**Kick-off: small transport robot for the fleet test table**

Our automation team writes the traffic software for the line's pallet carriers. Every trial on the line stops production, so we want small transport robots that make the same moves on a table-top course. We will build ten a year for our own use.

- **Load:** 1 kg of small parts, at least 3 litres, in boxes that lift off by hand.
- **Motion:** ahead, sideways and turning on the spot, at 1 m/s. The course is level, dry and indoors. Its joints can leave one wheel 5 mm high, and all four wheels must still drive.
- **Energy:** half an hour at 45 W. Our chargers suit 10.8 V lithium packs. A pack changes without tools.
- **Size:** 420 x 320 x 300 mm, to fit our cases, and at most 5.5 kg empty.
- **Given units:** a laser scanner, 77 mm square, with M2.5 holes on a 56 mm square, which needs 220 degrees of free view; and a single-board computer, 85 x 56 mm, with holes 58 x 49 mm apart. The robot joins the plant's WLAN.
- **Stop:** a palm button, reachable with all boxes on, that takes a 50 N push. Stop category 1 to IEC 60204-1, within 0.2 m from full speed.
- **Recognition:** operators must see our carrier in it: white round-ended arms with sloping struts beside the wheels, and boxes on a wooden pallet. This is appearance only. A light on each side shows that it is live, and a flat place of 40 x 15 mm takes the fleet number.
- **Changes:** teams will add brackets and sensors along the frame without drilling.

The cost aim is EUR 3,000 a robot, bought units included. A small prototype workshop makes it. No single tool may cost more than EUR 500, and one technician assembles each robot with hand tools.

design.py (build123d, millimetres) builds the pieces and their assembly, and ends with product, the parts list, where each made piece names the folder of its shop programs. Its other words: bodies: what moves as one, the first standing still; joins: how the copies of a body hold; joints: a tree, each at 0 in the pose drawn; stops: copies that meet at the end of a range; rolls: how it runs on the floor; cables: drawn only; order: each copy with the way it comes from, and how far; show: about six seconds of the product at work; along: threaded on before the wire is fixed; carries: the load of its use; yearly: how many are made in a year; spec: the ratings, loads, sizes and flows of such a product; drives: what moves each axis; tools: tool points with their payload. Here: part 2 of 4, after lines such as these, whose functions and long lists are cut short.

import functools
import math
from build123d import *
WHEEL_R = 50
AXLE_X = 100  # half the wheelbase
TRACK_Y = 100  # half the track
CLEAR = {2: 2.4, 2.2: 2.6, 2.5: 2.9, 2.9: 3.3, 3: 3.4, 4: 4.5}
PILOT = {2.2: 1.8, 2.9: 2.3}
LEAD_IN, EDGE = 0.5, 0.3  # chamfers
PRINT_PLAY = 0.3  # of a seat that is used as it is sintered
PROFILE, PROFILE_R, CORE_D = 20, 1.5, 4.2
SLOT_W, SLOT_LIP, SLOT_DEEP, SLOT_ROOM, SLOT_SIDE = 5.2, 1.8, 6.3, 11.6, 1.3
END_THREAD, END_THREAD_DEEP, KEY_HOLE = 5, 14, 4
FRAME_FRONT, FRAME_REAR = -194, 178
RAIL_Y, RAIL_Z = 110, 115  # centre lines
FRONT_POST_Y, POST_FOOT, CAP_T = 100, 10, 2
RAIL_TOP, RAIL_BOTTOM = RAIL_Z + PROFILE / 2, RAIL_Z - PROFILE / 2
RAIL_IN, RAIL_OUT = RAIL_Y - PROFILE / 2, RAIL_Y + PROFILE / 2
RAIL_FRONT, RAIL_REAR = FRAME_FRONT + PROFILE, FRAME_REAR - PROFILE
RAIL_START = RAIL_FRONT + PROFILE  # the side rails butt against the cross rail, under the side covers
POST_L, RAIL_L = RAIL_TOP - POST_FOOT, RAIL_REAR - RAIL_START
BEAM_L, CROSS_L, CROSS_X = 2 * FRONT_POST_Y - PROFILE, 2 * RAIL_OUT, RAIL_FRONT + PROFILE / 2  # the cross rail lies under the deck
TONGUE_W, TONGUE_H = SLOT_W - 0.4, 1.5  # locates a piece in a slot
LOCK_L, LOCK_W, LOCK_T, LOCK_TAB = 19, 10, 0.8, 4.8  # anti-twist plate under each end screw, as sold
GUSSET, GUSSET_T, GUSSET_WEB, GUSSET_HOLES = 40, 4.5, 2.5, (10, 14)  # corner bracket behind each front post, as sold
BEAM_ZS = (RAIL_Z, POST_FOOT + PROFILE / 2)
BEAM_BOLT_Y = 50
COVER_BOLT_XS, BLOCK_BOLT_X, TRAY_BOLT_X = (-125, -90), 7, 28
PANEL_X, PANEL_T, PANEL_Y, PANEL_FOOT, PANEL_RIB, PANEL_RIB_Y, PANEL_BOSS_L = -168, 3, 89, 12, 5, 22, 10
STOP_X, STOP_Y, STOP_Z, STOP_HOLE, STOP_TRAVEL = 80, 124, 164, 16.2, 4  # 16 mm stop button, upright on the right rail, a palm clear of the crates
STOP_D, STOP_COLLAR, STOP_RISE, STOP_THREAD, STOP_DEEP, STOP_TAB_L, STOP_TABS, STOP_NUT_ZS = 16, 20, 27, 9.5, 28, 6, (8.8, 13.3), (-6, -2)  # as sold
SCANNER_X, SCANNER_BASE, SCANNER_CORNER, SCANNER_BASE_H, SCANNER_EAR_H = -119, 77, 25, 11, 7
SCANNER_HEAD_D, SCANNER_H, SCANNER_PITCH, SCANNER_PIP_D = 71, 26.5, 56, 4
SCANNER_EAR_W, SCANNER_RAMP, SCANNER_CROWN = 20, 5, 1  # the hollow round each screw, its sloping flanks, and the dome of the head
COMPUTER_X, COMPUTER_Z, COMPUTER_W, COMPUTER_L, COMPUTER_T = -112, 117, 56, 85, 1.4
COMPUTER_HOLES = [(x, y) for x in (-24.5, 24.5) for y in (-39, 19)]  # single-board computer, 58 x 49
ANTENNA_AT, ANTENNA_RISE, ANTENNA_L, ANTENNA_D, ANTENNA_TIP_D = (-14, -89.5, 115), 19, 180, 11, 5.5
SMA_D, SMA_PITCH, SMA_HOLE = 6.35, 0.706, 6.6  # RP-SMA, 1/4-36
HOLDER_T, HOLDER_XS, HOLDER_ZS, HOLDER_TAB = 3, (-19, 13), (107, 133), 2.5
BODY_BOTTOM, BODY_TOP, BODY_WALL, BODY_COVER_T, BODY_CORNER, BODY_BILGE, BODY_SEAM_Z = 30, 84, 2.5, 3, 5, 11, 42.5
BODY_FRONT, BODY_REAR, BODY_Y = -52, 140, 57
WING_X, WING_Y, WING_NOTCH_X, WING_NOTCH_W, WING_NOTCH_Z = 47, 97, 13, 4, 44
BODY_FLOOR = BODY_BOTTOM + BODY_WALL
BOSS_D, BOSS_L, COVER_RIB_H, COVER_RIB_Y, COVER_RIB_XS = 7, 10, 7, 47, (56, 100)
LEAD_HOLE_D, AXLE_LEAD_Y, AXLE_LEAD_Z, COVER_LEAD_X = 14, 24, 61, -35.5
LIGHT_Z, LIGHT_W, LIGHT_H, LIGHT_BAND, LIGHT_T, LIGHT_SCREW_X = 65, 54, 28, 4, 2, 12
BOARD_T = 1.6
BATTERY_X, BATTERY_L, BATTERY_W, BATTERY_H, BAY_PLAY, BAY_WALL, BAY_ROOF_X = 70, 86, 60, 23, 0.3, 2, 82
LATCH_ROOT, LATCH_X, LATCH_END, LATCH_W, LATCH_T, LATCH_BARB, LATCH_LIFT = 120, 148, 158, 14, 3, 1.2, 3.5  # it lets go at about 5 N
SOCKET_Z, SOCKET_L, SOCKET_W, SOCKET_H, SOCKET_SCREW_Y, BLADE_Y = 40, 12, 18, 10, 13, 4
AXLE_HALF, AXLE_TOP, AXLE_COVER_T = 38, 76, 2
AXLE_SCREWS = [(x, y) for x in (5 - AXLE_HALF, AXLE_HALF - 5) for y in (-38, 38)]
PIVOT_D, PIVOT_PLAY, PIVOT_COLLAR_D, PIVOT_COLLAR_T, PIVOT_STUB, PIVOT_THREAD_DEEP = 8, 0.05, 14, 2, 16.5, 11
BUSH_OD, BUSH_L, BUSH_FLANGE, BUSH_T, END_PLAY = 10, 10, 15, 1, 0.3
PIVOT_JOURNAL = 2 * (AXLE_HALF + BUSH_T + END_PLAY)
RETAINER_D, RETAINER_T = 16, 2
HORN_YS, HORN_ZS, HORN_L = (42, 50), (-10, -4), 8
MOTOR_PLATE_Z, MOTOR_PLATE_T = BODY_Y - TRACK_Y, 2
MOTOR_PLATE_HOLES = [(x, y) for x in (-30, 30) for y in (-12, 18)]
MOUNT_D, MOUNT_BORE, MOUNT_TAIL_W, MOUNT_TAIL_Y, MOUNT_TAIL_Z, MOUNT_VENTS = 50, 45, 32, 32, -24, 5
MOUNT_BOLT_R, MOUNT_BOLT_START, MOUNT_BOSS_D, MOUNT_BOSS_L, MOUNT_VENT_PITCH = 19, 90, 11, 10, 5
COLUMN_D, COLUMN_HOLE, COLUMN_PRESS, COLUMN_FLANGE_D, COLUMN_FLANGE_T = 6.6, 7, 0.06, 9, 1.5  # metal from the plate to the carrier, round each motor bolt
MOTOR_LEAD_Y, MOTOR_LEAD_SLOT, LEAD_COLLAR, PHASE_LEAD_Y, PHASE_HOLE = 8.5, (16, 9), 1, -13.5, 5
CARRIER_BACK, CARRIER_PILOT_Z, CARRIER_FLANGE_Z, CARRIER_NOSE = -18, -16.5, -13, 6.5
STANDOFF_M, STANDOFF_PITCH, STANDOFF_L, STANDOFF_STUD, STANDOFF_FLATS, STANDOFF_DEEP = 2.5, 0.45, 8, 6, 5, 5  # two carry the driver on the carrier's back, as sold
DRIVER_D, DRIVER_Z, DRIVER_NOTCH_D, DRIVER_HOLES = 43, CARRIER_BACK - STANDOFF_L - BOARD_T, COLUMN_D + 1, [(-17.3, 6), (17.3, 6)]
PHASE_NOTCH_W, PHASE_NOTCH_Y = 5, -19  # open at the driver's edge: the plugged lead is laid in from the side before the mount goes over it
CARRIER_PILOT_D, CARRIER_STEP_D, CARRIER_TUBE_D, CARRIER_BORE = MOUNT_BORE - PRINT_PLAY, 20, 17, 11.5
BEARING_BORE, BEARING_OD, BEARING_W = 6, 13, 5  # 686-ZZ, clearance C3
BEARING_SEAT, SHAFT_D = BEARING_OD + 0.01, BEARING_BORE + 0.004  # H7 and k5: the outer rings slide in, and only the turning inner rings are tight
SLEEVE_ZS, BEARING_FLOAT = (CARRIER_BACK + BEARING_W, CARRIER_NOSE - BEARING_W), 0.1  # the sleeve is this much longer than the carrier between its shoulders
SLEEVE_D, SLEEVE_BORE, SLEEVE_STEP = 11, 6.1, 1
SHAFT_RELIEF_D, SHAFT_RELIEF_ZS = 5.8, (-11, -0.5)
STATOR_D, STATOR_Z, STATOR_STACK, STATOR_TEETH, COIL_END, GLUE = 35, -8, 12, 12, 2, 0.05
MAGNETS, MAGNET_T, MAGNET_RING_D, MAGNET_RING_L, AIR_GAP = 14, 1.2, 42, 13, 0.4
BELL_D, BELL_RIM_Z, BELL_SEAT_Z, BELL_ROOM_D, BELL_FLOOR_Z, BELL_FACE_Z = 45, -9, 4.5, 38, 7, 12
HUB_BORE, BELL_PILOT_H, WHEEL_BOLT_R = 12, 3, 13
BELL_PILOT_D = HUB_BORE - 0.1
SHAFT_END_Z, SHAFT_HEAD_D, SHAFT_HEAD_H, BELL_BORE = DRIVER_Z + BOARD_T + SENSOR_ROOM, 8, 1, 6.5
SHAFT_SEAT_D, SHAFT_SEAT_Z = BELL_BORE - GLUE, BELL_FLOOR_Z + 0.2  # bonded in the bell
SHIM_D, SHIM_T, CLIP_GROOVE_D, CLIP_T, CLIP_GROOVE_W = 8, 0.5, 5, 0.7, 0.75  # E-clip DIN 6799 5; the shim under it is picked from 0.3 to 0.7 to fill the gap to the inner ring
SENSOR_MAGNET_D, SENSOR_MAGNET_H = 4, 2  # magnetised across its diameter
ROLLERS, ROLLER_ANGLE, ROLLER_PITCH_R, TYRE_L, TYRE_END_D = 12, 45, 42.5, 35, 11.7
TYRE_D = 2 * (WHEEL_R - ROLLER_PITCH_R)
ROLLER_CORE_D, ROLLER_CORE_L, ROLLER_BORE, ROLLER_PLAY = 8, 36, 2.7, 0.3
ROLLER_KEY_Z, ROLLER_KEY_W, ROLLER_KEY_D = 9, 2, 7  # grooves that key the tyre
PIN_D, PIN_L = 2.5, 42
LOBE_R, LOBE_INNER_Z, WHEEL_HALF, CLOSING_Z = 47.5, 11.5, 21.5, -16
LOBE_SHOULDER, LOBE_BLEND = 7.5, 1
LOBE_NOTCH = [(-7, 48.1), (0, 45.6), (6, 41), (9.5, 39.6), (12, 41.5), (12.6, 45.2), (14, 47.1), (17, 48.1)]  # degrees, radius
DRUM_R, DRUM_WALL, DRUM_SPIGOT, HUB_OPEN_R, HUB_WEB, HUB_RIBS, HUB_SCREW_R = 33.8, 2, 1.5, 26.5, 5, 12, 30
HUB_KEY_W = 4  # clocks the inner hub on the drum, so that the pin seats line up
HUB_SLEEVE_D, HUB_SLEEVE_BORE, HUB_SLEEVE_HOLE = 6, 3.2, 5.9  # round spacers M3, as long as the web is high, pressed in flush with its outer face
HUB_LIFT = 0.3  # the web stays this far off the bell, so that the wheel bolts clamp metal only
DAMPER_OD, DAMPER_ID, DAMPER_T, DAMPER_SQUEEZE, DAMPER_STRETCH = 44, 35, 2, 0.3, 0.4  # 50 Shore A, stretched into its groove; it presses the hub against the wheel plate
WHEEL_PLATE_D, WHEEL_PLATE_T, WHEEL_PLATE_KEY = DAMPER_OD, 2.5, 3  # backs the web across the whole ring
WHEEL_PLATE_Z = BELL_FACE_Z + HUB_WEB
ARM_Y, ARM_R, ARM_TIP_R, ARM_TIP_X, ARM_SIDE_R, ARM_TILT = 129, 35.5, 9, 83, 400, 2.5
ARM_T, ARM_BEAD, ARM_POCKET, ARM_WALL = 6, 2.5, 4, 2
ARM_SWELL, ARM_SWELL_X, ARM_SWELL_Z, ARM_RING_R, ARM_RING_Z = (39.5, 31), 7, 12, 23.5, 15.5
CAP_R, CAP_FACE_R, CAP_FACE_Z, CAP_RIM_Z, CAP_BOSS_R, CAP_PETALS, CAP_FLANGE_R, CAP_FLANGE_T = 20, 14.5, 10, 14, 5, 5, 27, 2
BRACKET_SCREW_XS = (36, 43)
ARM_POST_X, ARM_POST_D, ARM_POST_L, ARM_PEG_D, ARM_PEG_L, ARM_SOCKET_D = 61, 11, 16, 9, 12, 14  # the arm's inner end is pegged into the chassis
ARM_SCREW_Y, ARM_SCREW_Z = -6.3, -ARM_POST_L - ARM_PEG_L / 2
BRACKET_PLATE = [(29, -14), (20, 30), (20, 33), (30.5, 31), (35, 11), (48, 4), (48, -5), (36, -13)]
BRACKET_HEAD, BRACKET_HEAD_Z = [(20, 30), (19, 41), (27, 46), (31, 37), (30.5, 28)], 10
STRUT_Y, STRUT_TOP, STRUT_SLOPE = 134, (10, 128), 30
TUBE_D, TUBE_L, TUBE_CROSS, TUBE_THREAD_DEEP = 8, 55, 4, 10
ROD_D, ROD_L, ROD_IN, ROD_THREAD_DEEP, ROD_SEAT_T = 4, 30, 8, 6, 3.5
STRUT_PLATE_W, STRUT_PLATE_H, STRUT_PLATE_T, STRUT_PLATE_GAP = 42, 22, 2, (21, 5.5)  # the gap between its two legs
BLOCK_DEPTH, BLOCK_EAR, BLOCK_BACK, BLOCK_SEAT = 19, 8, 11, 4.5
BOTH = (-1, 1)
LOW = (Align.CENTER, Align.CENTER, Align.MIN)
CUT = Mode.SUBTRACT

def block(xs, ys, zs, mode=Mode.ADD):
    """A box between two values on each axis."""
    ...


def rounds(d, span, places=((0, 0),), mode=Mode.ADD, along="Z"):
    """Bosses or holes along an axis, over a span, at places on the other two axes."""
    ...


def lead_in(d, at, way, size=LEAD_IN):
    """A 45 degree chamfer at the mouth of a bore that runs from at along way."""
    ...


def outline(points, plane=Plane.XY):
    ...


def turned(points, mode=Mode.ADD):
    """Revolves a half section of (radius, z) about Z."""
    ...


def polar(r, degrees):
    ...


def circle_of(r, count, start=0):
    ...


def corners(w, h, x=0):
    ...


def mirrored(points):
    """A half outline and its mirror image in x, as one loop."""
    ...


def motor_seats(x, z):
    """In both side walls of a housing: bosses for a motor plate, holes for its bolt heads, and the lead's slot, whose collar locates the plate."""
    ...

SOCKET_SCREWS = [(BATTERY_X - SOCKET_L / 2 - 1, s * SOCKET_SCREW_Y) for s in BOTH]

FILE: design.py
# ---------------------------------------------------------------- front axle, about the middle of its pivot

def make_axle_housing():
    bottom, top = BODY_BOTTOM - WHEEL_R, AXLE_TOP - WHEEL_R
    with BuildPart() as housing:
        with BuildSketch(Plane.XY.offset(bottom)):
            RectangleRounded(2 * AXLE_HALF, 2 * BODY_Y, 3)
        extrude(amount=top - bottom)
        with BuildSketch(Plane.XY.offset(bottom + BODY_WALL)):
            RectangleRounded(2 * (AXLE_HALF - BODY_WALL), 2 * (BODY_Y - BODY_WALL), 1)
        extrude(amount=top - bottom, mode=CUT)
        rounds(BUSH_OD + 6, (-AXLE_HALF, AXLE_HALF), along="X")
        block((-AXLE_HALF, AXLE_HALF), (-1.5, 1.5), (bottom, 0))
        block((-1, 1), (-BODY_Y, BODY_Y), (bottom, 0))
        rounds(BUSH_OD, (-AXLE_HALF, AXLE_HALF), mode=CUT, along="X")
        for s in BOTH:
            lead_in(BUSH_OD, (s * AXLE_HALF, 0, 0), (-s, 0, 0))
            block((AXLE_HALF - 1, AXLE_HALF + HORN_L), (s * HORN_YS[0], s * HORN_YS[1]), HORN_ZS)
        motor_seats(0, 0)
        rounds(BOSS_D + 1, (top - BOSS_L, top), AXLE_SCREWS)
        rounds(PILOT[2.9], (top - 9, top), AXLE_SCREWS, CUT)
        rounds(LEAD_HOLE_D, (AXLE_HALF - BODY_WALL, AXLE_HALF), [(s * AXLE_LEAD_Y, AXLE_LEAD_Z - WHEEL_R) for s in BOTH], CUT, "X")
    return housing.part


def make_axle_cover():
    with BuildPart() as cover:
        with BuildSketch():
            RectangleRounded(2 * AXLE_HALF, 2 * BODY_Y, 3)
        extrude(amount=AXLE_COVER_T)
        for s in BOTH:  # locating lips
            x, y = AXLE_HALF - BODY_WALL - 0.3, BODY_Y - BODY_WALL - 0.3
            block((s * (x - 2), s * x), (-28, 28), (-3, 0))
            block((-22, 22), (s * (y - 2), s * y), (-3, 0))
        rounds(CLEAR[2.9], (0, AXLE_COVER_T), AXLE_SCREWS, CUT)
    return cover.part


def make_pivot_shaft():
    """z = 0 is the collar's seat on the chassis; the journal points to +z."""
    r, tip = (PIVOT_D - PIVOT_PLAY) / 2, PIVOT_COLLAR_T + PIVOT_JOURNAL
    with BuildPart() as shaft:
        turned([(0, -PIVOT_STUB), (r - LEAD_IN, -PIVOT_STUB), (r, LEAD_IN - PIVOT_STUB), (r, 0), (PIVOT_COLLAR_D / 2, 0), (PIVOT_COLLAR_D / 2, PIVOT_COLLAR_T),
                (r, PIVOT_COLLAR_T), (r, tip - LEAD_IN), (r - LEAD_IN, tip), (0, tip)])
        for end, way in ((-PIVOT_STUB, 1), (tip, -1)):
            rounds(4, (end, end + way * PIVOT_THREAD_DEEP), mode=CUT)
            rounds(3.3, (end, end + way * (PIVOT_THREAD_DEEP + 2)), mode=CUT)
    return shaft.part


def make_retainer():
    with BuildPart() as retainer:
        Cylinder(RETAINER_D / 2, RETAINER_T, align=LOW)
        rounds(CLEAR[4], (0, RETAINER_T), mode=CUT)
    return retainer.part


# ---------------------------------------------------------------- wheel drive, about the middle of its wheel

MOUNT_BOLTS = circle_of(MOUNT_BOLT_R, 3, MOUNT_BOLT_START)
WHEEL_BOLTS = circle_of(WHEEL_BOLT_R, 3, 90)
MOUNT_BACK = MOTOR_PLATE_Z + MOTOR_PLATE_T
COLUMN_SEAT_Z = MOUNT_BACK + COLUMN_FLANGE_T


def mount_plan(z):
    with BuildSketch(Plane.XY.offset(z)) as plan:
        Circle(MOUNT_D / 2)
        with Locations((0, MOUNT_TAIL_Y / 2)):
            RectangleRounded(MOUNT_TAIL_W, MOUNT_TAIL_Y, 4)
    return plan.sketch


def make_motor_plate():
    low, high = min(MOTOR_PLATE_HOLES), max(MOTOR_PLATE_HOLES)
    with BuildPart() as plate:
        extrude(mount_plan(0), MOTOR_PLATE_T)
        with BuildSketch():
            with Locations((0, (low[1] + high[1]) / 2)):
                RectangleRounded(high[0] - low[0] + 10, high[1] - low[1] + 10, 5)
        extrude(amount=MOTOR_PLATE_T)
        with BuildSketch():
            with Locations((0, MOTOR_LEAD_Y)):
                RectangleRounded(*(size + 2 * LEAD_COLLAR + 0.5 for size in MOTOR_LEAD_SLOT), 0.5)
        extrude(amount=MOTOR_PLATE_T, mode=CUT)
        rounds(CLEAR[3], (0, MOTOR_PLATE_T), MOUNT_BOLTS + MOTOR_PLATE_HOLES, CUT)
    return plate.part


def make_motor_mount():
    """Holds the three columns and shrouds the driver board, with vents in its tail. It stops short of the carrier's flange, so no bolt clamps it."""
    wall, nose, boss = (MOUNT_D - MOUNT_BORE) / 2, CARRIER_PILOT_Z - PRINT_PLAY, (COLUMN_SEAT_Z, MOUNT_BACK + MOUNT_BOSS_L)
    with BuildPart() as mount:
        extrude(mount_plan(MOUNT_BACK), nose - MOUNT_BACK)
        turned([(MOUNT_D / 2 - 0.2, MOUNT_TAIL_Z), (MOUNT_D, MOUNT_TAIL_Z), (MOUNT_D, 0), (MOUNT_D / 2 - 0.2, 0)], CUT)
        rounds(MOUNT_BORE, (MOUNT_BACK, nose), mode=CUT)
        block((wall - MOUNT_TAIL_W / 2, MOUNT_TAIL_W / 2 - wall), (0, MOUNT_TAIL_Y - wall), (MOUNT_BACK, MOUNT_TAIL_Z - 2), CUT)
        lead_in(MOUNT_BORE, (0, 0, nose), (0, 0, -1))
        with Locations((0, MOUNT_TAIL_Y, (MOUNT_BACK + MOUNT_TAIL_Z) / 2)):
            with GridLocations(MOUNT_VENT_PITCH, 0, MOUNT_VENTS, 1):
                Box(MOUNT_VENT_PITCH / 2, 4 * wall, MOUNT_TAIL_Z - MOUNT_BACK - 8, mode=CUT)
        rounds(MOUNT_BOSS_D, boss, MOUNT_BOLTS)
        with GridLocations(MOUNT_VENT_PITCH, 0, 2, 1):  # ribs between the vents tie the top boss to the tail
            block((-1, 1), (MOUNT_BOLT_R, MOUNT_TAIL_Y - 1), boss)
        rounds(COLUMN_FLANGE_D + 2 * PRINT_PLAY, (MOUNT_BACK, COLUMN_SEAT_Z), MOUNT_BOLTS, CUT)
        rounds(COLUMN_HOLE, boss, MOUNT_BOLTS, CUT)
        for x, y in MOUNT_BOLTS:
            lead_in(COLUMN_HOLE, (x, y, COLUMN_SEAT_Z), (0, 0, 1), EDGE)
    return mount.part


COLUMN_STEP_Z = MOUNT_BACK + MOUNT_BOSS_L + LEAD_IN


def make_motor_column():
    """Pressed into the mount up to its flange, which lies on the motor plate; its stem passes the driver and bears on the carrier."""
    bore, stem, seat, flange = CLEAR[3] / 2, COLUMN_D / 2, (COLUMN_HOLE + COLUMN_PRESS) / 2, COLUMN_FLANGE_D / 2
    with BuildPart() as column:
        turned([(bore, MOUNT_BACK), (flange, MOUNT_BACK), (flange, COLUMN_SEAT_Z), (seat, COLUMN_SEAT_Z), (seat, COLUMN_STEP_Z - LEAD_IN), (stem, COLUMN_STEP_Z),
                (stem, CARRIER_BACK - EDGE), (stem - EDGE, CARRIER_BACK), (bore, CARRIER_BACK)])
    return column.part


def make_driver_board():
    with BuildPart() as board:
        with BuildSketch():
            Circle(DRIVER_D / 2)
            with PolarLocations(MOUNT_BOLT_R + DRIVER_NOTCH_D / 2, 3, MOUNT_BOLT_START):
                SlotCenterToCenter(DRIVER_NOTCH_D, DRIVER_NOTCH_D, mode=CUT)
            with Locations((0, PHASE_NOTCH_Y - PHASE_NOTCH_W / 2)):
                RectangleRounded(PHASE_NOTCH_W, PHASE_NOTCH_W, 1, mode=CUT)
        extrude(amount=BOARD_T)
        rounds(2.7, (0, BOARD_T), DRIVER_HOLES, CUT)
    return board.part


def make_stator_carrier():
    """Flange and bearing tube; the stator is bonded on the tube, against the step, and the driver stands on the flange's back."""
    c, seat, pilot, tube = EDGE, BEARING_SEAT / 2, CARRIER_PILOT_D / 2, CARRIER_TUBE_D / 2
    with BuildPart() as carrier:
        turned([(seat + c, CARRIER_BACK), (pilot - c, CARRIER_BACK), (pilot, CARRIER_BACK + c), (pilot, CARRIER_PILOT_Z), (MOUNT_D / 2, CARRIER_PILOT_Z), (MOUNT_D / 2, CARRIER_FLANGE_Z),
                (CARRIER_STEP_D / 2, CARRIER_FLANGE_Z), (CARRIER_STEP_D / 2, STATOR_Z), (tube, STATOR_Z), (tube, CARRIER_NOSE - c), (tube - c, CARRIER_NOSE),
                (seat + c, CARRIER_NOSE), (seat, CARRIER_NOSE - c), (seat, CARRIER_NOSE - BEARING_W), (CARRIER_BORE / 2, CARRIER_NOSE - BEARING_W),
                (CARRIER_BORE / 2, SLEEVE_ZS[0] + BEARING_FLOAT), (seat, SLEEVE_ZS[0] + BEARING_FLOAT), (seat, CARRIER_BACK + c)])
        rounds(3, (CARRIER_BACK, CARRIER_FLANGE_Z), MOUNT_BOLTS, CUT)
        rounds(STANDOFF_M, (CARRIER_BACK, CARRIER_FLANGE_Z), DRIVER_HOLES, CUT)
        for x, y in DRIVER_HOLES:
            lead_in(STANDOFF_M, (x, y, CARRIER_BACK), (0, 0, 1), EDGE)
        rounds(PHASE_HOLE, (CARRIER_BACK, CARRIER_FLANGE_Z), [(0, PHASE_LEAD_Y)], CUT)
    return carrier.part


def make_bearing_sleeve():
    """Between the inner rings: it carries the press force past the balls as the shaft goes in. Its barrel keeps it centred in the carrier until then."""
    with BuildPart() as sleeve:
        rounds(SHIM_D, SLEEVE_ZS)
        rounds(SLEEVE_D, (SLEEVE_ZS[0] + SLEEVE_STEP, SLEEVE_ZS[1] - SLEEVE_STEP))
        rounds(SLEEVE_BORE, SLEEVE_ZS, mode=CUT)
    return sleeve.part


def make_rotor_bell():
    """Carries the magnet ring inside and the wheel on its face."""
    c, seat, pilot, top = EDGE, MAGNET_RING_D / 2, BELL_PILOT_D / 2, BELL_FACE_Z + BELL_PILOT_H
    with BuildPart() as bell:
        turned([(seat + c, BELL_RIM_Z), (BELL_D / 2, BELL_RIM_Z), (BELL_D / 2, BELL_FACE_Z - c), (BELL_D / 2 - c, BELL_FACE_Z), (pilot, BELL_FACE_Z), (pilot, top - LEAD_IN), (pilot - LEAD_IN, top),
                (BELL_BORE / 2, top), (BELL_BORE / 2, BELL_FLOOR_Z), (BELL_ROOM_D / 2, BELL_FLOOR_Z), (BELL_ROOM_D / 2, BELL_SEAT_Z), (seat, BELL_SEAT_Z), (seat, BELL_RIM_Z + c)])
        rounds(3, (BELL_FLOOR_Z, BELL_FACE_Z), WHEEL_BOLTS, CUT)
    return bell.part


CLIP_Z = CARRIER_BACK - SHIM_T
SHAFT_HEAD_Z = BELL_FACE_Z + BELL_PILOT_H


def make_motor_shaft():
    r, seat, groove = SHAFT_D / 2, SHAFT_SEAT_D / 2, CLIP_GROOVE_D / 2
    with BuildPart() as shaft:
        turned([(0, SHAFT_END_Z), (r - EDGE, SHAFT_END_Z), (r, SHAFT_END_Z + EDGE), (r, CLIP_Z - CLIP_GROOVE_W), (groove, CLIP_Z - CLIP_GROOVE_W), (groove, CLIP_Z), (r, CLIP_Z),
                (r, SHAFT_SEAT_Z), (seat, SHAFT_SEAT_Z + LEAD_IN), (seat, SHAFT_HEAD_Z), (SHAFT_HEAD_D / 2, SHAFT_HEAD_Z), (SHAFT_HEAD_D / 2, SHAFT_HEAD_Z + SHAFT_HEAD_H), (0, SHAFT_HEAD_Z + SHAFT_HEAD_H)])
        turned([(radius, z) for radius, zs in ((SHAFT_RELIEF_D / 2, SHAFT_RELIEF_ZS), (SHAFT_D, SHAFT_RELIEF_ZS[::-1])) for z in zs], CUT)
        rounds(SENSOR_MAGNET_D + 2 * GLUE, (SHAFT_END_Z, SHAFT_END_Z + SENSOR_MAGNET_H), mode=CUT)
    return shaft.part


def make_damping_ring():
    with BuildPart() as ring:
        Cylinder(DAMPER_OD / 2, DAMPER_T, align=LOW)
        rounds(DAMPER_ID, (0, DAMPER_T), mode=CUT)
    return ring.part


def make_wheel_plate():
    """Bolted to the bell through the hub's sleeves; the hub's web lies between it and the damping ring."""
    with BuildPart() as plate:
        with BuildSketch():
            Circle(WHEEL_PLATE_D / 2)
            Circle(HUB_BORE / 2, mode=CUT)
            with Locations((0, -WHEEL_PLATE_D / 2)):
                RectangleRounded(WHEEL_PLATE_KEY + PRINT_PLAY, 2 * WHEEL_PLATE_KEY, 0.5, mode=CUT)
        extrude(amount=WHEEL_PLATE_T)
        rounds(CLEAR[3], (0, WHEEL_PLATE_T), WHEEL_BOLTS, CUT)
    return plate.part


# ---------------------------------------------------------------- mecanum wheel; the left hand is the mirror image of the right

HUB_SCREWS = circle_of(HUB_SCREW_R, 4, 45)
HUB_SCREW_Z = 2 - WHEEL_HALF


def roller_places(hand=1):
    """z along each roller, toward the wheel's outer side; y away from the wheel's axis."""
    return [Rot(0, 0, k * 360 / ROLLERS) * Pos(0, ROLLER_PITCH_R) * Rot(0, hand * ROLLER_ANGLE, 0) for k in range(ROLLERS)]


@functools.cache
def lobed_flange():
    """The outer side of a right-hand wheel: twelve lobes, each with its face square to a roller."""
    notch = [polar(r, 90 - a) for a, r in LOBE_NOTCH]
    with BuildPart() as flange:
        with BuildSketch(Plane.XZ):
            with BuildLine():
                Polyline((LOBE_R, -CLOSING_Z), (LOBE_R, LOBE_INNER_Z), (HUB_OPEN_R, LOBE_INNER_Z), (HUB_OPEN_R, WHEEL_HALF), (LOBE_R - LOBE_SHOULDER, WHEEL_HALF))
                EllipticalCenterArc((LOBE_R - LOBE_SHOULDER, -CLOSING_Z), LOBE_SHOULDER, WHEEL_HALF + CLOSING_Z, arc_size=90)
            make_face()
        revolve(axis=Axis.Z)
        with BuildSketch(mode=Mode.PRIVATE) as gap:
            with BuildLine():
                Spline(*notch)
                Polyline(notch[-1], *(polar(WHEEL_R + 4, 90 - LOBE_NOTCH[k][0]) for k in (-1, 0)), notch[0])
            make_face()
        with BuildSketch():
            with PolarLocations(0, ROLLERS):
                add(gap.sketch)
        extrude(amount=WHEEL_HALF, dir=(0, 0, 1), mode=CUT)
        fillet(flange.edges(Select.NEW).filter_by_position(Axis.Z, -CLOSING_Z, WHEEL_HALF + 1), LOBE_BLEND)
        with BuildSketch(*[Plane(place) for place in roller_places()]):
            with Locations((0, TYRE_D / 2)):
                SlotCenterToCenter(TYRE_D, TYRE_D + 0.4, rotation=90)
        extrude(amount=ROLLER_CORE_L / 2 + ROLLER_PLAY, mode=CUT)
    return flange.part


@functools.cache
def make_outer_hub_right():
    web, land, top, nest = WHEEL_PLATE_Z, BELL_FACE_Z + HUB_LIFT, WHEEL_PLATE_Z + WHEEL_PLATE_T, WHEEL_PLATE_D / 2 + PRINT_PLAY
    with BuildPart() as hub:
        add(lobed_flange())
        turned([(DRUM_R - DRUM_WALL, -LOBE_INNER_Z - DRUM_SPIGOT), (DRUM_R, -LOBE_INNER_Z - DRUM_SPIGOT), (DRUM_R, web), (0, web), (0, BELL_FACE_Z), (DRUM_R - DRUM_WALL, BELL_FACE_Z)])
        with PolarLocations(0, HUB_RIBS, 15):
            block((BELL_D / 2 + 2, DRUM_R - 1), (-0.6, 0.6), (0, BELL_FACE_Z))
            block((nest, HUB_OPEN_R + 1), (-0.6, 0.6), (web, top))  # their ends centre the wheel plate
        lead_in(2 * nest, (0, 0, top), (0, 0, -1))
        block((-WHEEL_PLATE_KEY / 2, WHEEL_PLATE_KEY / 2), (-HUB_OPEN_R - 1, WHEEL_PLATE_KEY - nest - LEAD_IN), (web, top - LEAD_IN))  # clocks it
        rounds(5.5, (-LOBE_INNER_Z - DRUM_SPIGOT, BELL_FACE_Z), HUB_SCREWS)
        rounds(PILOT[2.2], (-LOBE_INNER_Z - DRUM_SPIGOT, -4), HUB_SCREWS, CUT)
        rounds(HUB_BORE, (BELL_FACE_Z, web), mode=CUT)
        lead_in(HUB_BORE, (0, 0, land), (0, 0, 1))
        rounds(HUB_SLEEVE_HOLE, (BELL_FACE_Z, web), WHEEL_BOLTS, CUT)
        for x, y in WHEEL_BOLTS:
            lead_in(HUB_SLEEVE_HOLE, (x, y, web), (0, 0, -1), EDGE)
        groove, seat = BELL_FACE_Z + DAMPER_T - DAMPER_SQUEEZE, (DAMPER_ID + DAMPER_STRETCH) / 2
        turned([(0, BELL_FACE_Z), (DAMPER_OD / 2 + 2, BELL_FACE_Z), (DAMPER_OD / 2 + 2, groove), (seat, groove), (seat, land + EDGE), (seat - EDGE, land), (0, land)], CUT)
        block((-HUB_KEY_W / 2, HUB_KEY_W / 2), (HUB_SCREW_R, DRUM_R), (-LOBE_INNER_Z - DRUM_SPIGOT, -LOBE_INNER_Z), CUT)
        with Locations(*roller_places()):
            rounds(PIN_D + PRINT_PLAY, (0, PIN_L / 2 + PRINT_PLAY), mode=CUT)
    return hub.part


@functools.cache
def make_inner_hub_right():
    with BuildPart() as hub:
        add(lobed_flange(), rotation=(0, 180, 0))
        split(bisect_by=Plane.XY.offset(CLOSING_Z), keep=Keep.TOP)
        rounds(2 * DRUM_R + PRINT_PLAY, (-LOBE_INNER_Z - DRUM_SPIGOT, -LOBE_INNER_Z), mode=CUT)
        key = (HUB_KEY_W - PRINT_PLAY) / 2
        block((-key, key), (HUB_SCREW_R, DRUM_R + 0.5), (-LOBE_INNER_Z - DRUM_SPIGOT, -LOBE_INNER_Z - PRINT_PLAY))
        rounds(CLEAR[2.2], (CLOSING_Z, 0), HUB_SCREWS, CUT)
        with Locations(*roller_places()):
            rounds(PIN_D + PRINT_PLAY, (-PIN_L / 2 - 5, 0), mode=CUT)
    return hub.part


@functools.cache
def make_closing_ring_right():
    """Covers the mouths of the pin seats."""
    with BuildPart() as ring:
        add(lobed_flange(), rotation=(0, 180, 0))
        split(bisect_by=Plane.XY.offset(CLOSING_Z), keep=Keep.BOTTOM)
        rounds(CLEAR[2.2], (-WHEEL_HALF, 0), HUB_SCREWS, CUT)
        rounds(4.8, (-WHEEL_HALF, HUB_SCREW_Z), HUB_SCREWS, CUT)
    return ring.part


def make_outer_hub_left():
    return mirror(make_outer_hub_right(), Plane.YZ)


def make_inner_hub_left():
    return mirror(make_inner_hub_right(), Plane.YZ)


def make_closing_ring_left():
    return mirror(make_closing_ring_right(), Plane.YZ)


def make_roller_core():
    with BuildPart() as core:
        Cylinder(ROLLER_CORE_D / 2, ROLLER_CORE_L)
        for s in BOTH:
            z0, z1 = s * ROLLER_KEY_Z - ROLLER_KEY_W / 2, s * ROLLER_KEY_Z + ROLLER_KEY_W / 2
            turned([(ROLLER_KEY_D / 2, z0), (ROLLER_CORE_D, z0), (ROLLER_CORE_D, z1), (ROLLER_KEY_D / 2, z1)], CUT)
        Cylinder(ROLLER_BORE / 2, ROLLER_CORE_L, mode=CUT)
    return core.part


def tyre_barrel():
    """The barrel whose outline, seen along the wheel's axis, is the wheel's circle."""
    low, high = (TYRE_END_D / 2, -TYRE_L / 2), (TYRE_END_D / 2, TYRE_L / 2)
    with BuildPart() as barrel:
        with BuildSketch(Plane.XZ):
            with BuildLine():
                Polyline(high, (0, TYRE_L / 2), (0, -TYRE_L / 2), low)
                ThreePointArc(low, (TYRE_D / 2, 0), high)
            make_face()
        revolve(axis=Axis.Z)
    return barrel.part


def make_roller_tyre():
    with BuildPart() as tyre:
        add(tyre_barrel())
        add(make_roller_core(), mode=CUT)
        Cylinder(ROLLER_BORE / 2, ROLLER_CORE_L, mode=CUT)
    return tyre.part


# ---------------------------------------------------------------- arms and struts

def arm_plan(z, inset=0):
    """A teardrop with its tip toward +x: two circles and two long arcs that touch both."""
    big, small = ARM_SIDE_R - ARM_R, ARM_SIDE_R - ARM_TIP_R
    x = (big ** 2 - small ** 2 + ARM_TIP_X ** 2) / (2 * ARM_TIP_X)
    centre, tip = Vector(x, -math.sqrt(big ** 2 - x ** 2)), Vector(ARM_TIP_X, 0)
    a, b = (centre + (p - centre).normalized() * (ARM_SIDE_R - inset) for p in (Vector(0, 0), tip))
    with BuildSketch(Plane.XY.offset(z)) as plan:
        with BuildLine():
            RadiusArc(a, b, ARM_SIDE_R - inset)
            ThreePointArc(b, (ARM_TIP_X + ARM_TIP_R - inset, 0), (b.X, -b.Y))
            RadiusArc((b.X, -b.Y), (a.X, -a.Y), ARM_SIDE_R - inset)
            ThreePointArc((a.X, -a.Y), (inset - ARM_R, 0), a)
        make_face()
    return plan.sketch


@functools.cache
def arm_swell():
    with BuildPart() as swell:
        with BuildSketch(Plane.XY.offset(ARM_T)):
            with Locations((ARM_SWELL_X, 0)):
                Ellipse(*ARM_SWELL)
        with BuildSketch(Plane.XY.offset(ARM_SWELL_Z)):
            Circle(ARM_RING_R + 0.5)
        loft()
    return swell.part


CAP_SCREWS = [(s * ARM_RING_R, 0) for s in BOTH]
BRACKET_SCREWS = [(x, 0) for x in BRACKET_SCREW_XS]

def make_arm():
    with BuildPart() as arm:
        extrude(arm_plan(0), ARM_T + 1, dir=(0, 0, 1))
        fillet(arm.edges().group_by(Axis.Z)[-1], 1.8)
        extrude(arm_plan(ARM_T, ARM_BEAD), 1, dir=(0, 0, 1), mode=CUT)
        add(arm_swell())
        rounds(2 * ARM_RING_R, (ARM_T, ARM_RING_Z))
        rounds(2 * CAP_R, (0, ARM_RING_Z), mode=CUT)
        fillet(arm.edges().group_by(Axis.Z)[-1], 1.4)
        with BuildSketch() as pocket:  # hollow behind, with ribs to the post
            add(arm_plan(0, ARM_WALL))
            with Locations(*[((CAP_FLANGE_R + 2 + ARM_POST_X) / 2, s * 4) for s in BOTH]):
                Rectangle(ARM_POST_X - CAP_FLANGE_R - 2, ARM_WALL, mode=CUT)
            with Locations((ARM_POST_X, 0)):
                Rectangle(ARM_WALL, 2 * ARM_R, mode=CUT)
        extrude(pocket.sketch, ARM_POCKET, dir=(0, 0, 1), mode=CUT)
        rounds(ARM_POST_D, (-ARM_POST_L, ARM_POCKET), [(ARM_POST_X, 0)])
        rounds(ARM_PEG_D, (-ARM_POST_L - ARM_PEG_L, -ARM_POST_L), [(ARM_POST_X, 0)])
        chamfer(arm.edges().group_by(Axis.Z)[0], LEAD_IN)
        rounds(PILOT[2.9], (-ARM_PEG_D, ARM_PEG_D), [(ARM_POST_X, ARM_SCREW_Z)], CUT, "Y")
        rounds(PILOT[2.2], (ARM_POCKET, ARM_POCKET + 5.5), CAP_SCREWS, CUT)
        rounds(CLEAR[2.2], (0, ARM_RING_Z), BRACKET_SCREWS, CUT)
    return arm.part


def make_hub_cap():
    """A dish with five petal windows and five small ones between them."""
    back, r, face = ARM_POCKET - CAP_FLANGE_T, CAP_R - PRINT_PLAY / 2, CAP_FACE_Z - 1.5
    with BuildPart() as cap:
        turned([(r - 1.6, back), (CAP_FLANGE_R, back), (CAP_FLANGE_R, ARM_POCKET), (r, ARM_POCKET), (r, CAP_RIM_Z), (r - 0.8, CAP_RIM_Z), (CAP_FACE_R, CAP_FACE_Z), (CAP_BOSS_R, CAP_FACE_Z),
                (CAP_BOSS_R - 0.8, CAP_FACE_Z + 1.5), (2.4, CAP_FACE_Z + 1.5), (2, CAP_FACE_Z + 0.7), (1, CAP_FACE_Z + 0.7), (0.8, CAP_FACE_Z + 1.8), (0, CAP_FACE_Z + 1.8), (0, face), (r - 1.6, face)])
        with BuildSketch():
            Circle(CAP_FACE_R - 0.6)
            Circle(CAP_BOSS_R + 3, mode=CUT)
            with PolarLocations(9.3, CAP_PETALS, -90):
                Ellipse(6.2, 4.2, mode=CUT)
            with PolarLocations(CAP_FACE_R - 0.2, CAP_PETALS, 90):
                Circle(1.2, mode=CUT)
        extrude(amount=CAP_RIM_Z, mode=CUT)
        with BuildSketch():
            with PolarLocations(9, CAP_PETALS, -90):
                Ellipse(5.1, 3.1)
            Circle(CAP_BOSS_R + 0.6, mode=CUT)
        extrude(amount=CAP_RIM_Z, mode=CUT)
        rounds(CLEAR[2.2], (back, ARM_POCKET), CAP_SCREWS, CUT)
    return cap.part


STRUT_WAY = Vector(*polar(1, -STRUT_SLOPE))
ROD_END = TUBE_L - ROD_IN + ROD_L


def make_strut_bracket_right():
    """Lies on an arm whose tip points to +x, and takes the end of its strut."""
    top = Vector(AXLE_X - STRUT_TOP[0], STRUT_TOP[1] - WHEEL_R, STRUT_Y - ARM_Y)
    tilt = Rot(0, 0, ARM_TILT)
    with BuildPart() as bracket:
        extrude(outline(BRACKET_PLATE, Plane.XY.offset(ARM_T)), ARM_RING_Z - ARM_T, dir=(0, 0, 1))
        chamfer(bracket.edges().group_by(Axis.Z)[-1], 0.6)
        extrude(outline(BRACKET_HEAD), BRACKET_HEAD_Z, dir=(0, 0, 1))
        extrude(arm_plan(0, -0.2).moved(tilt), ARM_T + 1, dir=(0, 0, 1), mode=CUT)
        with Locations(tilt):
            add(arm_swell(), mode=CUT)
            rounds(PILOT[2.2], (0, ARM_RING_Z - 1.2), BRACKET_SCREWS, CUT)
        with Locations(Plane(top, z_dir=(-STRUT_WAY.X, STRUT_WAY.Y, 0))):
            rounds(ROD_D + PRINT_PLAY, (TUBE_L, ROD_END), mode=CUT)
            rounds(CLEAR[2], (ROD_END, ROD_END + ROD_SEAT_T), mode=CUT)
            rounds(4.4, (ROD_END + ROD_SEAT_T, ROD_END + 10), mode=CUT)
    return bracket.part


def make_strut_bracket_left():
    return mirror(make_strut_bracket_right(), Plane.YZ)


def make_strut_tube():
    with BuildPart() as tube:
        Cylinder(TUBE_D / 2, TUBE_L, align=LOW)
        chamfer(tube.edges().filter_by(GeomType.CIRCLE), LEAD_IN)
        rounds(ROD_D, (TUBE_L - TUBE_THREAD_DEEP, TUBE_L), mode=CUT)
        rounds(3.3, (TUBE_L - TUBE_THREAD_DEEP - 2, TUBE_L), mode=CUT)
        rounds(3, (-TUBE_D, TUBE_D), [(0, TUBE_CROSS)], CUT, "X")
    return tube.part


def make_strut_rod():
    with BuildPart() as rod:
        Cylinder(ROD_D / 2, ROD_L, align=LOW)
        chamfer(rod.edges().group_by(Axis.Z)[0], LEAD_IN)
        rounds(2, (ROD_L - ROD_THREAD_DEEP, ROD_L), mode=CUT)
        rounds(1.6, (ROD_L - ROD_THREAD_DEEP - 1, ROD_L), mode=CUT)
    return rod.part


BLOCK_BOLTS = [(s * BLOCK_BOLT_X, 0) for s in BOTH]


def make_strut_plate():
    with BuildPart() as plate:
        with BuildSketch():
            RectangleRounded(STRUT_PLATE_W, STRUT_PLATE_H, 1.5)
            Rectangle(TONGUE_W + PRINT_PLAY, TONGUE_W + PRINT_PLAY, mode=CUT)
            with Locations((0, -STRUT_PLATE_H / 2)):
                RectangleRounded(STRUT_PLATE_GAP[0], 2 * STRUT_PLATE_GAP[1], 2, mode=CUT)
        extrude(amount=STRUT_PLATE_T)
        rounds(CLEAR[4], (0, STRUT_PLATE_T), BLOCK_BOLTS, CUT)
    return plate.part


def strut_plane(s):
    """In the block's coordinates: z down the strut toward side s, x square to it and upward."""
    origin = (s * STRUT_TOP[0], STRUT_TOP[1] - RAIL_Z, STRUT_Y - RAIL_OUT - STRUT_PLATE_T)
    return Plane(origin, x_dir=(-s * STRUT_WAY.Y, STRUT_WAY.X, 0), z_dir=(s * STRUT_WAY.X, STRUT_WAY.Y, 0))


def make_strut_block():
    """Takes both struts of a side in sockets; a screw through each ear locks its strut, and two from outside hold the block on the rail. z runs outward from the strut plate."""
    ear = [strut_plane(1).from_local_coords((up, 0, along)) for up, along in ((BLOCK_EAR, -1), (BLOCK_EAR, 11), (3, 11), (1.5, 8), (-6, 8))]
    top = ear[0].Y
    with BuildPart() as head:
        extrude(outline(mirrored([*((p.X, p.Y) for p in ear), (9, 0)])), BLOCK_DEPTH, dir=(0, 0, 1))
        with BuildSketch(Plane.YZ):
            with BuildLine():
                Polyline((top, 11), (top, 0), (0, 0), (0, BLOCK_DEPTH - 4), (10, BLOCK_DEPTH))
                ThreePointArc((10, BLOCK_DEPTH), (top - 3, BLOCK_DEPTH - 2), (top, 11))
            make_face()
        extrude(amount=STRUT_PLATE_W, both=True, mode=Mode.INTERSECT)
        extrude(outline(mirrored([(13.5, 4), (12, -5.5)])), BLOCK_BACK, dir=(0, 0, 1))
        block(*[(-TONGUE_W / 2, TONGUE_W / 2)] * 2, (-STRUT_PLATE_T - TONGUE_H, 0))  # through the plate, into the slot
        chamfer(head.edges().group_by(Axis.Z)[0], LEAD_IN)
        rounds(CLEAR[4], (0, BLOCK_SEAT), BLOCK_BOLTS, CUT)
        rounds(7.6, (BLOCK_SEAT, BLOCK_DEPTH), BLOCK_BOLTS, CUT)
        for s in BOTH:
            with Locations(strut_plane(s)):
                rounds(TUBE_D + PRINT_PLAY, (0, TUBE_L), mode=CUT)
                rounds(CLEAR[3], (0, BLOCK_EAR), [(0, TUBE_CROSS)], CUT, "X")
    return head.part


# ---------------------------------------------------------------- bought units

def make_stator_stack():
    """Outer-rotor stator 35 x 12 with twelve teeth."""
    with BuildPart() as stack:
        with BuildSketch(Plane.XY.offset(STATOR_Z)):
            Circle(STATOR_D / 2)
            Circle(STATOR_D / 2 - 1.2, mode=CUT)
            with PolarLocations(STATOR_D / 2, STATOR_TEETH, 180 / STATOR_TEETH):
                Rectangle(4, 1.6, mode=CUT)
            Circle(CARRIER_STEP_D / 2 + 0.5)
            with PolarLocations(13.5, STATOR_TEETH):
                Rectangle(7, 2.4)
            Circle((CARRIER_TUBE_D + GLUE) / 2, mode=CUT)
        extrude(amount=STATOR_STACK)
    return stack.part


def make_stator_coils():
    top = STATOR_Z + STATOR_STACK
    with BuildPart() as coils:
        with PolarLocations(0, STATOR_TEETH):
            block((10.8, 15.8), (-2.7, 2.7), (STATOR_Z - COIL_END, top + COIL_END))
        turned([(10.6, STATOR_Z - COIL_END), (11.6, STATOR_Z - COIL_END), (11.6, STATOR_Z - 1), (10.6, STATOR_Z - 1)])  # the links between the coils
        add(make_stator_stack(), mode=CUT)
    return coils.part


def make_magnet_ring():
    span = (BELL_SEAT_Z - MAGNET_RING_L, BELL_SEAT_Z)
    with BuildPart() as ring:
        rounds(MAGNET_RING_D - GLUE, span)
        rounds(STATOR_D + 2 * AIR_GAP, span, mode=CUT)
        with PolarLocations(0, MAGNETS):
            block((STATOR_D / 2, STATOR_D / 2 + AIR_GAP + MAGNET_T), (-0.6, 0.6), span, CUT)
    return ring.part


def make_scanner_base():
    ears, hollow = corners(SCANNER_PITCH, SCANNER_PITCH), mirrored([(SCANNER_EAR_W / 2, SCANNER_EAR_H), (SCANNER_EAR_W / 2 + SCANNER_RAMP, SCANNER_BASE_H)])
    with BuildPart() as base:
        with BuildSketch():
            RectangleRounded(SCANNER_BASE, SCANNER_BASE, SCANNER_CORNER)
        extrude(amount=SCANNER_BASE_H)
        chamfer(base.edges().group_by(Axis.Z)[-1], 1.2)
        with BuildPart(mode=CUT):
            for angle in range(45, 360, 90):
                extrude(outline(hollow, Plane.YZ.rotated((0, 0, angle))), SCANNER_BASE, dir=(*polar(1, angle), 0))
            rounds(SCANNER_HEAD_D + 1, (0, SCANNER_H), mode=CUT)
        rounds(CLEAR[2.5], (0, SCANNER_EAR_H), ears, CUT)
        rounds(20, (SCANNER_BASE_H - 6, SCANNER_BASE_H), mode=CUT)
    return base.part


def make_scanner_head():
    r, foot = SCANNER_HEAD_D / 2, SCANNER_BASE_H + 0.3
    with BuildPart() as head:
        with BuildSketch(Plane.XZ) as section:
            with BuildLine():
                Polyline((0, SCANNER_H), (0, foot), (r, foot), (r, SCANNER_H - SCANNER_CROWN))
                TangentArc((0, SCANNER_H), (r, SCANNER_H - SCANNER_CROWN), tangent=(1, 0))
            make_face()
            fillet(section.vertices().group_by(Axis.X)[-1].sort_by(Axis.Y)[-1], 2)
        revolve(axis=Axis.Z)
        rounds(19.9, (SCANNER_BASE_H - 6, SCANNER_H - 1))
        lead_in(SCANNER_PIP_D - 2 * LEAD_IN, (0, 0, SCANNER_H), (0, 0, -1))
    return head.part


def make_computer():
    """Hangs with its parts downward; z = 0 is the back of its board."""
    with BuildPart() as computer:
        with BuildSketch():
            RectangleRounded(COMPUTER_W, COMPUTER_L, 3)
        extrude(amount=-COMPUTER_T)
        for xs, height in (((-26, -12), 16), ((-8, 6), 16), ((10, 26), 14)):  # USB and network sockets
            block(xs, (COMPUTER_L / 2 - 17, COMPUTER_L / 2 + 2), (-COMPUTER_T - height, -COMPUTER_T))
        block((-27, -22), (-35, 15), (-COMPUTER_T - 8.5, -COMPUTER_T))  # pin header
        with Locations((2, -12)):
            block((-9, 9), (-9, 9), (-COMPUTER_T - 4, -COMPUTER_T))
            with GridLocations(4, 0, 5, 1):
                block((-0.6, 0.6), (-9, 9), (-COMPUTER_T - 11, -COMPUTER_T))  # heat sink
        rounds(2.7, (-COMPUTER_T, 0), COMPUTER_HOLES, CUT)
    return computer.part


def make_battery():
    """x runs rearward from its contact face, z up from its underside."""
    notch = LATCH_X - BATTERY_X
    with BuildPart() as battery:
        block((0, BATTERY_L), (-BATTERY_W / 2, BATTERY_W / 2), (0, BATTERY_H))
        fillet(battery.edges().filter_by(Axis.X), 3)
        chamfer(battery.edges().group_by(Axis.X)[0], 1)
        block((notch - 0.5, notch + 4.5), (-LATCH_W / 2 - 1, LATCH_W / 2 + 1), (BATTERY_H - 1.5, BATTERY_H), CUT)
        for s in BOTH:
            block((0, 8), (s * BLADE_Y - 0.5, s * BLADE_Y + 0.5), (SOCKET_Z - BODY_FLOOR + 1.5, SOCKET_Z - BODY_FLOOR + SOCKET_H - 1.5), CUT)
        with Locations((BATTERY_L - 7, 0, BATTERY_H / 2)):  # finger grooves
            with GridLocations(3, BATTERY_W, 4, 2):
                Box(1.5, 1.6, BATTERY_H - 8, mode=CUT)
        block((BATTERY_L, BATTERY_L + 4), (-18, 18), (3, 6))  # grip
        rounds(9, (BATTERY_L, BATTERY_L + 1), [(0, 14)], along="X")  # power button
    return battery.part


def make_battery_socket():
    """x = 0 is the face that the battery meets, z = 0 its foot."""
    with BuildPart() as socket:
        block((-SOCKET_L, 0), (-SOCKET_W / 2, SOCKET_W / 2), (0, SOCKET_H))
        block((-SOCKET_L, -2), (-SOCKET_SCREW_Y - 4, SOCKET_SCREW_Y + 4), (0, 3))
        for s in BOTH:
            block((0, 7), (s * BLADE_Y - 0.5, s * BLADE_Y + 0.5), (2, SOCKET_H - 2))
        rounds(CLEAR[2.9], (0, 3), [(x - BATTERY_X, y) for x, y in SOCKET_SCREWS], CUT)
    return socket.part


def make_antenna():
    r, tip = ANTENNA_D / 2, ANTENNA_TIP_D / 2
    with BuildPart() as antenna:
        turned([(SMA_D / 2, 3), (4.7, 3), (4.7, 14), (4.2, 14), (4.2, 19), (r, 24), (r, 112), (r - 1, 132), (tip + 0.4, 155), (tip, ANTENNA_L), (0, ANTENNA_L), (0, 8.5), (SMA_D / 2, 8.5)])
        fillet(antenna.edges().group_by(Axis.Z)[-1], 2)
    return antenna.part


def make_antenna_jack():
    with BuildPart() as jack:
        with BuildSketch(Plane.XY.offset(-HOLDER_TAB)):
            RegularPolygon(4, 6, major_radius=False, rotation=30)
        extrude(amount=-2)
        rounds(SMA_D, (-HOLDER_TAB, 8.5))
        rounds(3.5, (-11, -HOLDER_TAB))
    return jack.part


def make_hexagon_nut(d, flats, height):
    with BuildPart() as nut:
        with BuildSketch():
            RegularPolygon(flats / 2, 6, major_radius=False, rotation=30)
            Circle(d / 2, mode=CUT)
        extrude(amount=height)
    return nut.part


def make_stop_body():
    """z = 0 is the panel's front."""
    with BuildPart() as body:
        rounds(STOP_COLLAR, (0, 5))
        fillet(body.edges().group_by(Axis.Z)[-1], 1.2)
        rounds(STOP_D, (-STOP_THREAD, 0))
        rounds(13.4, (0, 5), mode=CUT)
    return body.part


def make_stop_head():
    with BuildPart() as head:
        rounds(30, (STOP_RISE - 14, STOP_RISE))
        fillet(head.edges().group_by(Axis.Z)[-1], 7)
        fillet(head.edges().group_by(Axis.Z)[0], 1.5)
        rounds(13.1, (STOP_TRAVEL, STOP_RISE - 3))
    return head.part


def make_stop_nut():
    with BuildPart() as nut:
        rounds(STOP_COLLAR, STOP_NUT_ZS)
        rounds(2, STOP_NUT_ZS, circle_of(STOP_COLLAR / 2, 12), CUT)
        rounds(STOP_D, STOP_NUT_ZS, mode=CUT)
    return nut.part


def make_stop_contacts():
    """Clips on the body's end: two blocks with solder tabs."""
    with BuildPart() as contacts:
        block((-STOP_COLLAR / 2, STOP_COLLAR / 2), (-STOP_COLLAR / 2, STOP_COLLAR / 2), (-STOP_THREAD - 6, -STOP_THREAD))
        fillet(contacts.edges().filter_by(Axis.Z), 2)
        with GridLocations(STOP_TABS[0], 0, 2, 1):
            block((-4.25, 4.25), (-8.9, 8.9), (-STOP_DEEP, -STOP_THREAD - 6))
        with GridLocations(*STOP_TABS, 2, 2):
            block((-1.4, 1.4), (-0.25, 0.25), (-STOP_DEEP - STOP_TAB_L, -STOP_DEEP))
    return contacts.part


def make_end_cap():
    """For profile 20 x 20; its pin is pressed into the core bore, its tabs lie in two slots."""
    with BuildPart() as cap:
        with BuildSketch():
            RectangleRounded(PROFILE, PROFILE, PROFILE_R)
        extrude(amount=CAP_T)
        chamfer(cap.edges().group_by(Axis.Z)[-1], 0.4)
        rounds(CORE_D + 0.04, (-6, 0))
        with GridLocations(PROFILE - SLOT_LIP, PROFILE - SLOT_LIP, 1, 2):
            block((0.2 - SLOT_W / 2, SLOT_W / 2 - 0.2), (-SLOT_LIP / 2, SLOT_LIP / 2), (-2, 0))
    return cap.part


def make_lock_plate():
    """Lies in a slot under an end screw; its tabs reach through into two slots of the profile that butts against it."""
    with BuildPart() as plate:
        Box(LOCK_L, LOCK_W, LOCK_T, align=LOW)
        for s in BOTH:
            block((s * (LOCK_L / 2 - LOCK_T), s * LOCK_L / 2), (-TONGUE_W / 2, TONGUE_W / 2), (-LOCK_TAB, 0))
        rounds(END_THREAD + 0.3, (0, LOCK_T), mode=CUT)
    return plate.part


def make_corner_bracket():
    """Its heel lies on the y axis, one leg along x and the other down z."""
    tip = GUSSET_T + 1
    with BuildPart() as bracket:
        extrude(outline([(0, 0), (GUSSET, 0), (GUSSET, -tip), (tip, -GUSSET), (0, -GUSSET)], Plane.XZ), PROFILE / 2, both=True)
        block((GUSSET_T, GUSSET), (GUSSET_WEB - PROFILE / 2, PROFILE / 2 - GUSSET_WEB), (-GUSSET, -GUSSET_T), CUT)
        with BuildSketch(Plane.XY, Plane((GUSSET_T, 0, 0), x_dir=(0, 0, -1), z_dir=(1, 0, 0))):
            with Locations((sum(GUSSET_HOLES) / 2, 0)):
                SlotCenterToCenter(GUSSET_HOLES[1] - GUSSET_HOLES[0], CLEAR[4])
        extrude(amount=-GUSSET_T, mode=CUT)
    return bracket.part


def make_slot_nut(d):
    """Slot 5; its shoulders lie on z = 0 and the slot runs along x."""
    with BuildPart() as nut:
        extrude(outline(mirrored([(2.4, 0.8), (2.4, 0), (4, 0), (4, -2.4), (2.7, -3.7)]), Plane.YZ.offset(-4)), 11.5, dir=(1, 0, 0))
        with Locations((5.9, 0, -3.5)):
            Sphere(1)
        rounds(d, (-5, 1), mode=CUT)
    return nut.part


def make_bush():
    with BuildPart() as bush:
        rounds(BUSH_OD, (BUSH_T - BUSH_L, 0))
        chamfer(bush.edges().group_by(Axis.Z)[0], 0.4)
        rounds(BUSH_FLANGE, (0, BUSH_T))
        rounds(PIVOT_D, (-BUSH_L, BUSH_T), mode=CUT)
        lead_in(PIVOT_D, (0, 0, BUSH_T), (0, 0, -1))
    return bush.part


def make_cable_bush():
    """Slit, so that its barb snaps through the flange."""
    bore, r, head, tip = 1.9, PHASE_HOLE / 2 - 0.05, CARRIER_BACK - 0.8, CARRIER_FLANGE_Z + 1.5
    with BuildPart() as bush:
        turned([(bore, head), (r + 1, head), (r + 1, CARRIER_BACK), (r, CARRIER_BACK), (r, CARRIER_FLANGE_Z + 0.1), (r + 0.4, CARRIER_FLANGE_Z + 0.1), (r - 0.1, tip), (bore, tip)])
        with PolarLocations(0, 2, 0, 180):
            block((-PHASE_HOLE, PHASE_HOLE), (-0.4, 0.4), (CARRIER_BACK + 1, tip), CUT)
    return bush.part


def make_standoff():
    """Male-female, hexagonal; it seats on z = 0 and its stud points to -z."""
    with BuildPart() as standoff:
        rounds(1.18 * STANDOFF_FLATS, (0, STANDOFF_L))
        chamfer(standoff.edges().filter_by(GeomType.CIRCLE), 0.4)
        with BuildSketch():
            RegularPolygon(STANDOFF_FLATS / 2, 6, major_radius=False, rotation=30)
        extrude(amount=STANDOFF_L, mode=Mode.INTERSECT)
        rounds(STANDOFF_M, (STANDOFF_L - STANDOFF_DEEP, STANDOFF_L), mode=CUT)
        rounds(STANDOFF_M, (-STANDOFF_STUD, 0))
        chamfer(standoff.edges().group_by(Axis.Z)[0], EDGE)
    return standoff.part


def make_hub_sleeve():
    with BuildPart() as sleeve:
        rounds(HUB_SLEEVE_D, (0, HUB_WEB))
        chamfer(sleeve.edges().filter_by(GeomType.CIRCLE), 0.2)
        rounds(HUB_SLEEVE_BORE, (0, HUB_WEB), mode=CUT)
    return sleeve.part


def make_ring(bore, outside, zs):
    """Bearing rings, spacer rings and heat-set inserts."""
    with BuildPart() as ring:
        rounds(outside, zs)
        rounds(bore, zs, mode=CUT)
    return ring.part


def make_pin(d, length, edge):
    with BuildPart() as pin:
        Cylinder(d / 2, length, align=LOW)
        chamfer(pin.edges().filter_by(GeomType.CIRCLE), edge)
    return pin.part


def make_clip():
    with BuildPart() as clip:
        rounds(11, (0, CLIP_T))
        rounds(CLIP_GROOVE_D, (0, CLIP_T), mode=CUT)
        block((0, 6), (-2.05, 2.05), (0, CLIP_T), CUT)
    return clip.part


HEADS = {"ISO4762": {2: (3.8, 2), 2.5: (4.5, 2.5), 3: (5.5, 3), 4: (7, 4)}, "ISO7380": {3: (5.7, 1.65), 4: (7.6, 2.2), 5: (9.5, 2.75)}, "TAPPING": {2.2: (4.2, 1.8), 2.9: (5.5, 2.4)}}


def make_screw(standard, d, length):
    """Cap, button-head or thread-forming screw; the head bears on z = 0."""
    across, high = HEADS[standard][d]
    r = across / 2
    head = {"ISO4762": [(r, 0.9 * high), (r - 0.1 * high, high)], "ISO7380": [(r, 0.15 * high), (0.9 * r, 0.4 * high), (0.4 * r, high)], "TAPPING": [(r, 0.55 * high), (0.66 * r, high)]}[standard]
    tip = [(0.1 * d, -length), (d / 2, 0.8 * d - length)] if standard == "TAPPING" else [(0.38 * d, -length), (d / 2, 0.12 * d - length)]
    with BuildPart() as screw:
        turned([(0, -length), *tip, (d / 2, 0), (r, 0), *head, (0, high)])
        with BuildSketch(Plane.XY.offset(high)):
            RegularPolygon(0.33 * d, 6)
        extrude(amount=-0.55 * high, mode=CUT)
    return screw.part


# ---------------------------------------------------------------- where everything stands

def facing(at, way, x=None):
    return Plane(at, x_dir=x, z_dir=way).location


def side(x, s, y, z):
    """On side s (-1 left, 1 right): z outward, y up."""
    return facing((x, s * y, z), (0, s, 0), (-s, 0, 0))


def each(places, points, z=0, turn=Rot()):
    """A pattern of points at height z, repeated at each place."""
    return [place * Pos(u, v, z) * turn for place in places for u, v in points]


FLIP, HERE, CENTRE = Rot(180, 0, 0), [Location()], [(0, 0)]
CORNERS = {"front left": (-1, -1), "front right": (-1, 1), "rear left": (1, -1), "rear right": (1, 1)}
HANDS = [-a * s for a, s in CORNERS.values()]  # the top rollers form an X
WHEELS = [side(a * AXLE_X, s, TRACK_Y, WHEEL_R) for a, s in CORNERS.values()]
RIGHT_WHEELS, LEFT_WHEELS = ([w for w, h in zip(WHEELS, HANDS) if h == hand] for hand in (1, -1))
ROLLER_SPOTS = [w * place for w, h in zip(WHEELS, HANDS) for place in roller_places(h)]
TRIMS = [side(a * AXLE_X, s, ARM_Y, WHEEL_R) for a, s in CORNERS.values()]
CAPS = [t * Rot(0, 0, -h * ARM_TILT) for t, h in zip(TRIMS, HANDS)]
ARMS = [c * Rot(0, 0, 90 + 90 * h) for c, h in zip(CAPS, HANDS)]
ARM_SEATS = [c * Pos(-h * ARM_POST_X, 0) for c, h in zip(CAPS, HANDS)]
BLOCKS = [side(0, s, RAIL_OUT + STRUT_PLATE_T, RAIL_Z) for s in BOTH]
STRUTS = [BLOCKS[s > 0] * strut_plane(h).location for (a, s), h in zip(CORNERS.values(), HANDS)]
LIGHTS = [side(0, s, WING_Y, LIGHT_Z) for s in BOTH]
POSTS = [Pos(FRAME_FRONT + PROFILE / 2, s * FRONT_POST_Y, POST_FOOT) * Rot(0, 0, 90) for s in BOTH] + [Pos(FRAME_REAR - PROFILE / 2, s * RAIL_Y, POST_FOOT) for s in BOTH]
RAILS = [facing((RAIL_START, s * RAIL_Y, RAIL_Z), (1, 0, 0), (0, 1, 0)) for s in BOTH]
BEAMS = [facing((FRAME_FRONT + PROFILE / 2, -BEAM_L / 2, z), (0, 1, 0), (1, 0, 0)) for z in BEAM_ZS]
CROSS = facing((CROSS_X, -CROSS_L / 2, RAIL_Z), (0, 1, 0), (1, 0, 0))
ACROSS = Rot(0, 0, 90)
END_JOINTS = ([p * ACROSS for bar in BEAMS for p in (bar * Pos(0, 0, -SLOT_LIP) * FLIP, bar * Pos(0, 0, BEAM_L + SLOT_LIP))]
              + [p for bar in RAILS for p in (bar * Pos(0, 0, -SLOT_LIP) * FLIP, bar * Pos(0, 0, RAIL_L + SLOT_LIP) * ACROSS)])
PANEL_BOLTS = [facing((RAIL_FRONT + PANEL_BOSS_L, s * BEAM_BOLT_Y, BEAM_ZS[1]), (1, 0, 0)) for s in BOTH]
BEAM_BOLTS = [facing((RAIL_FRONT, s * BEAM_BOLT_Y, RAIL_Z), (-1, 0, 0), (0, s, 0)) for s in BOTH]
TRAY_BOLTS = [facing((a * TRAY_BOLT_X, s * RAIL_Y, RAIL_BOTTOM), (0, 0, -1), (a, 0, 0)) for s in BOTH for a in BOTH]
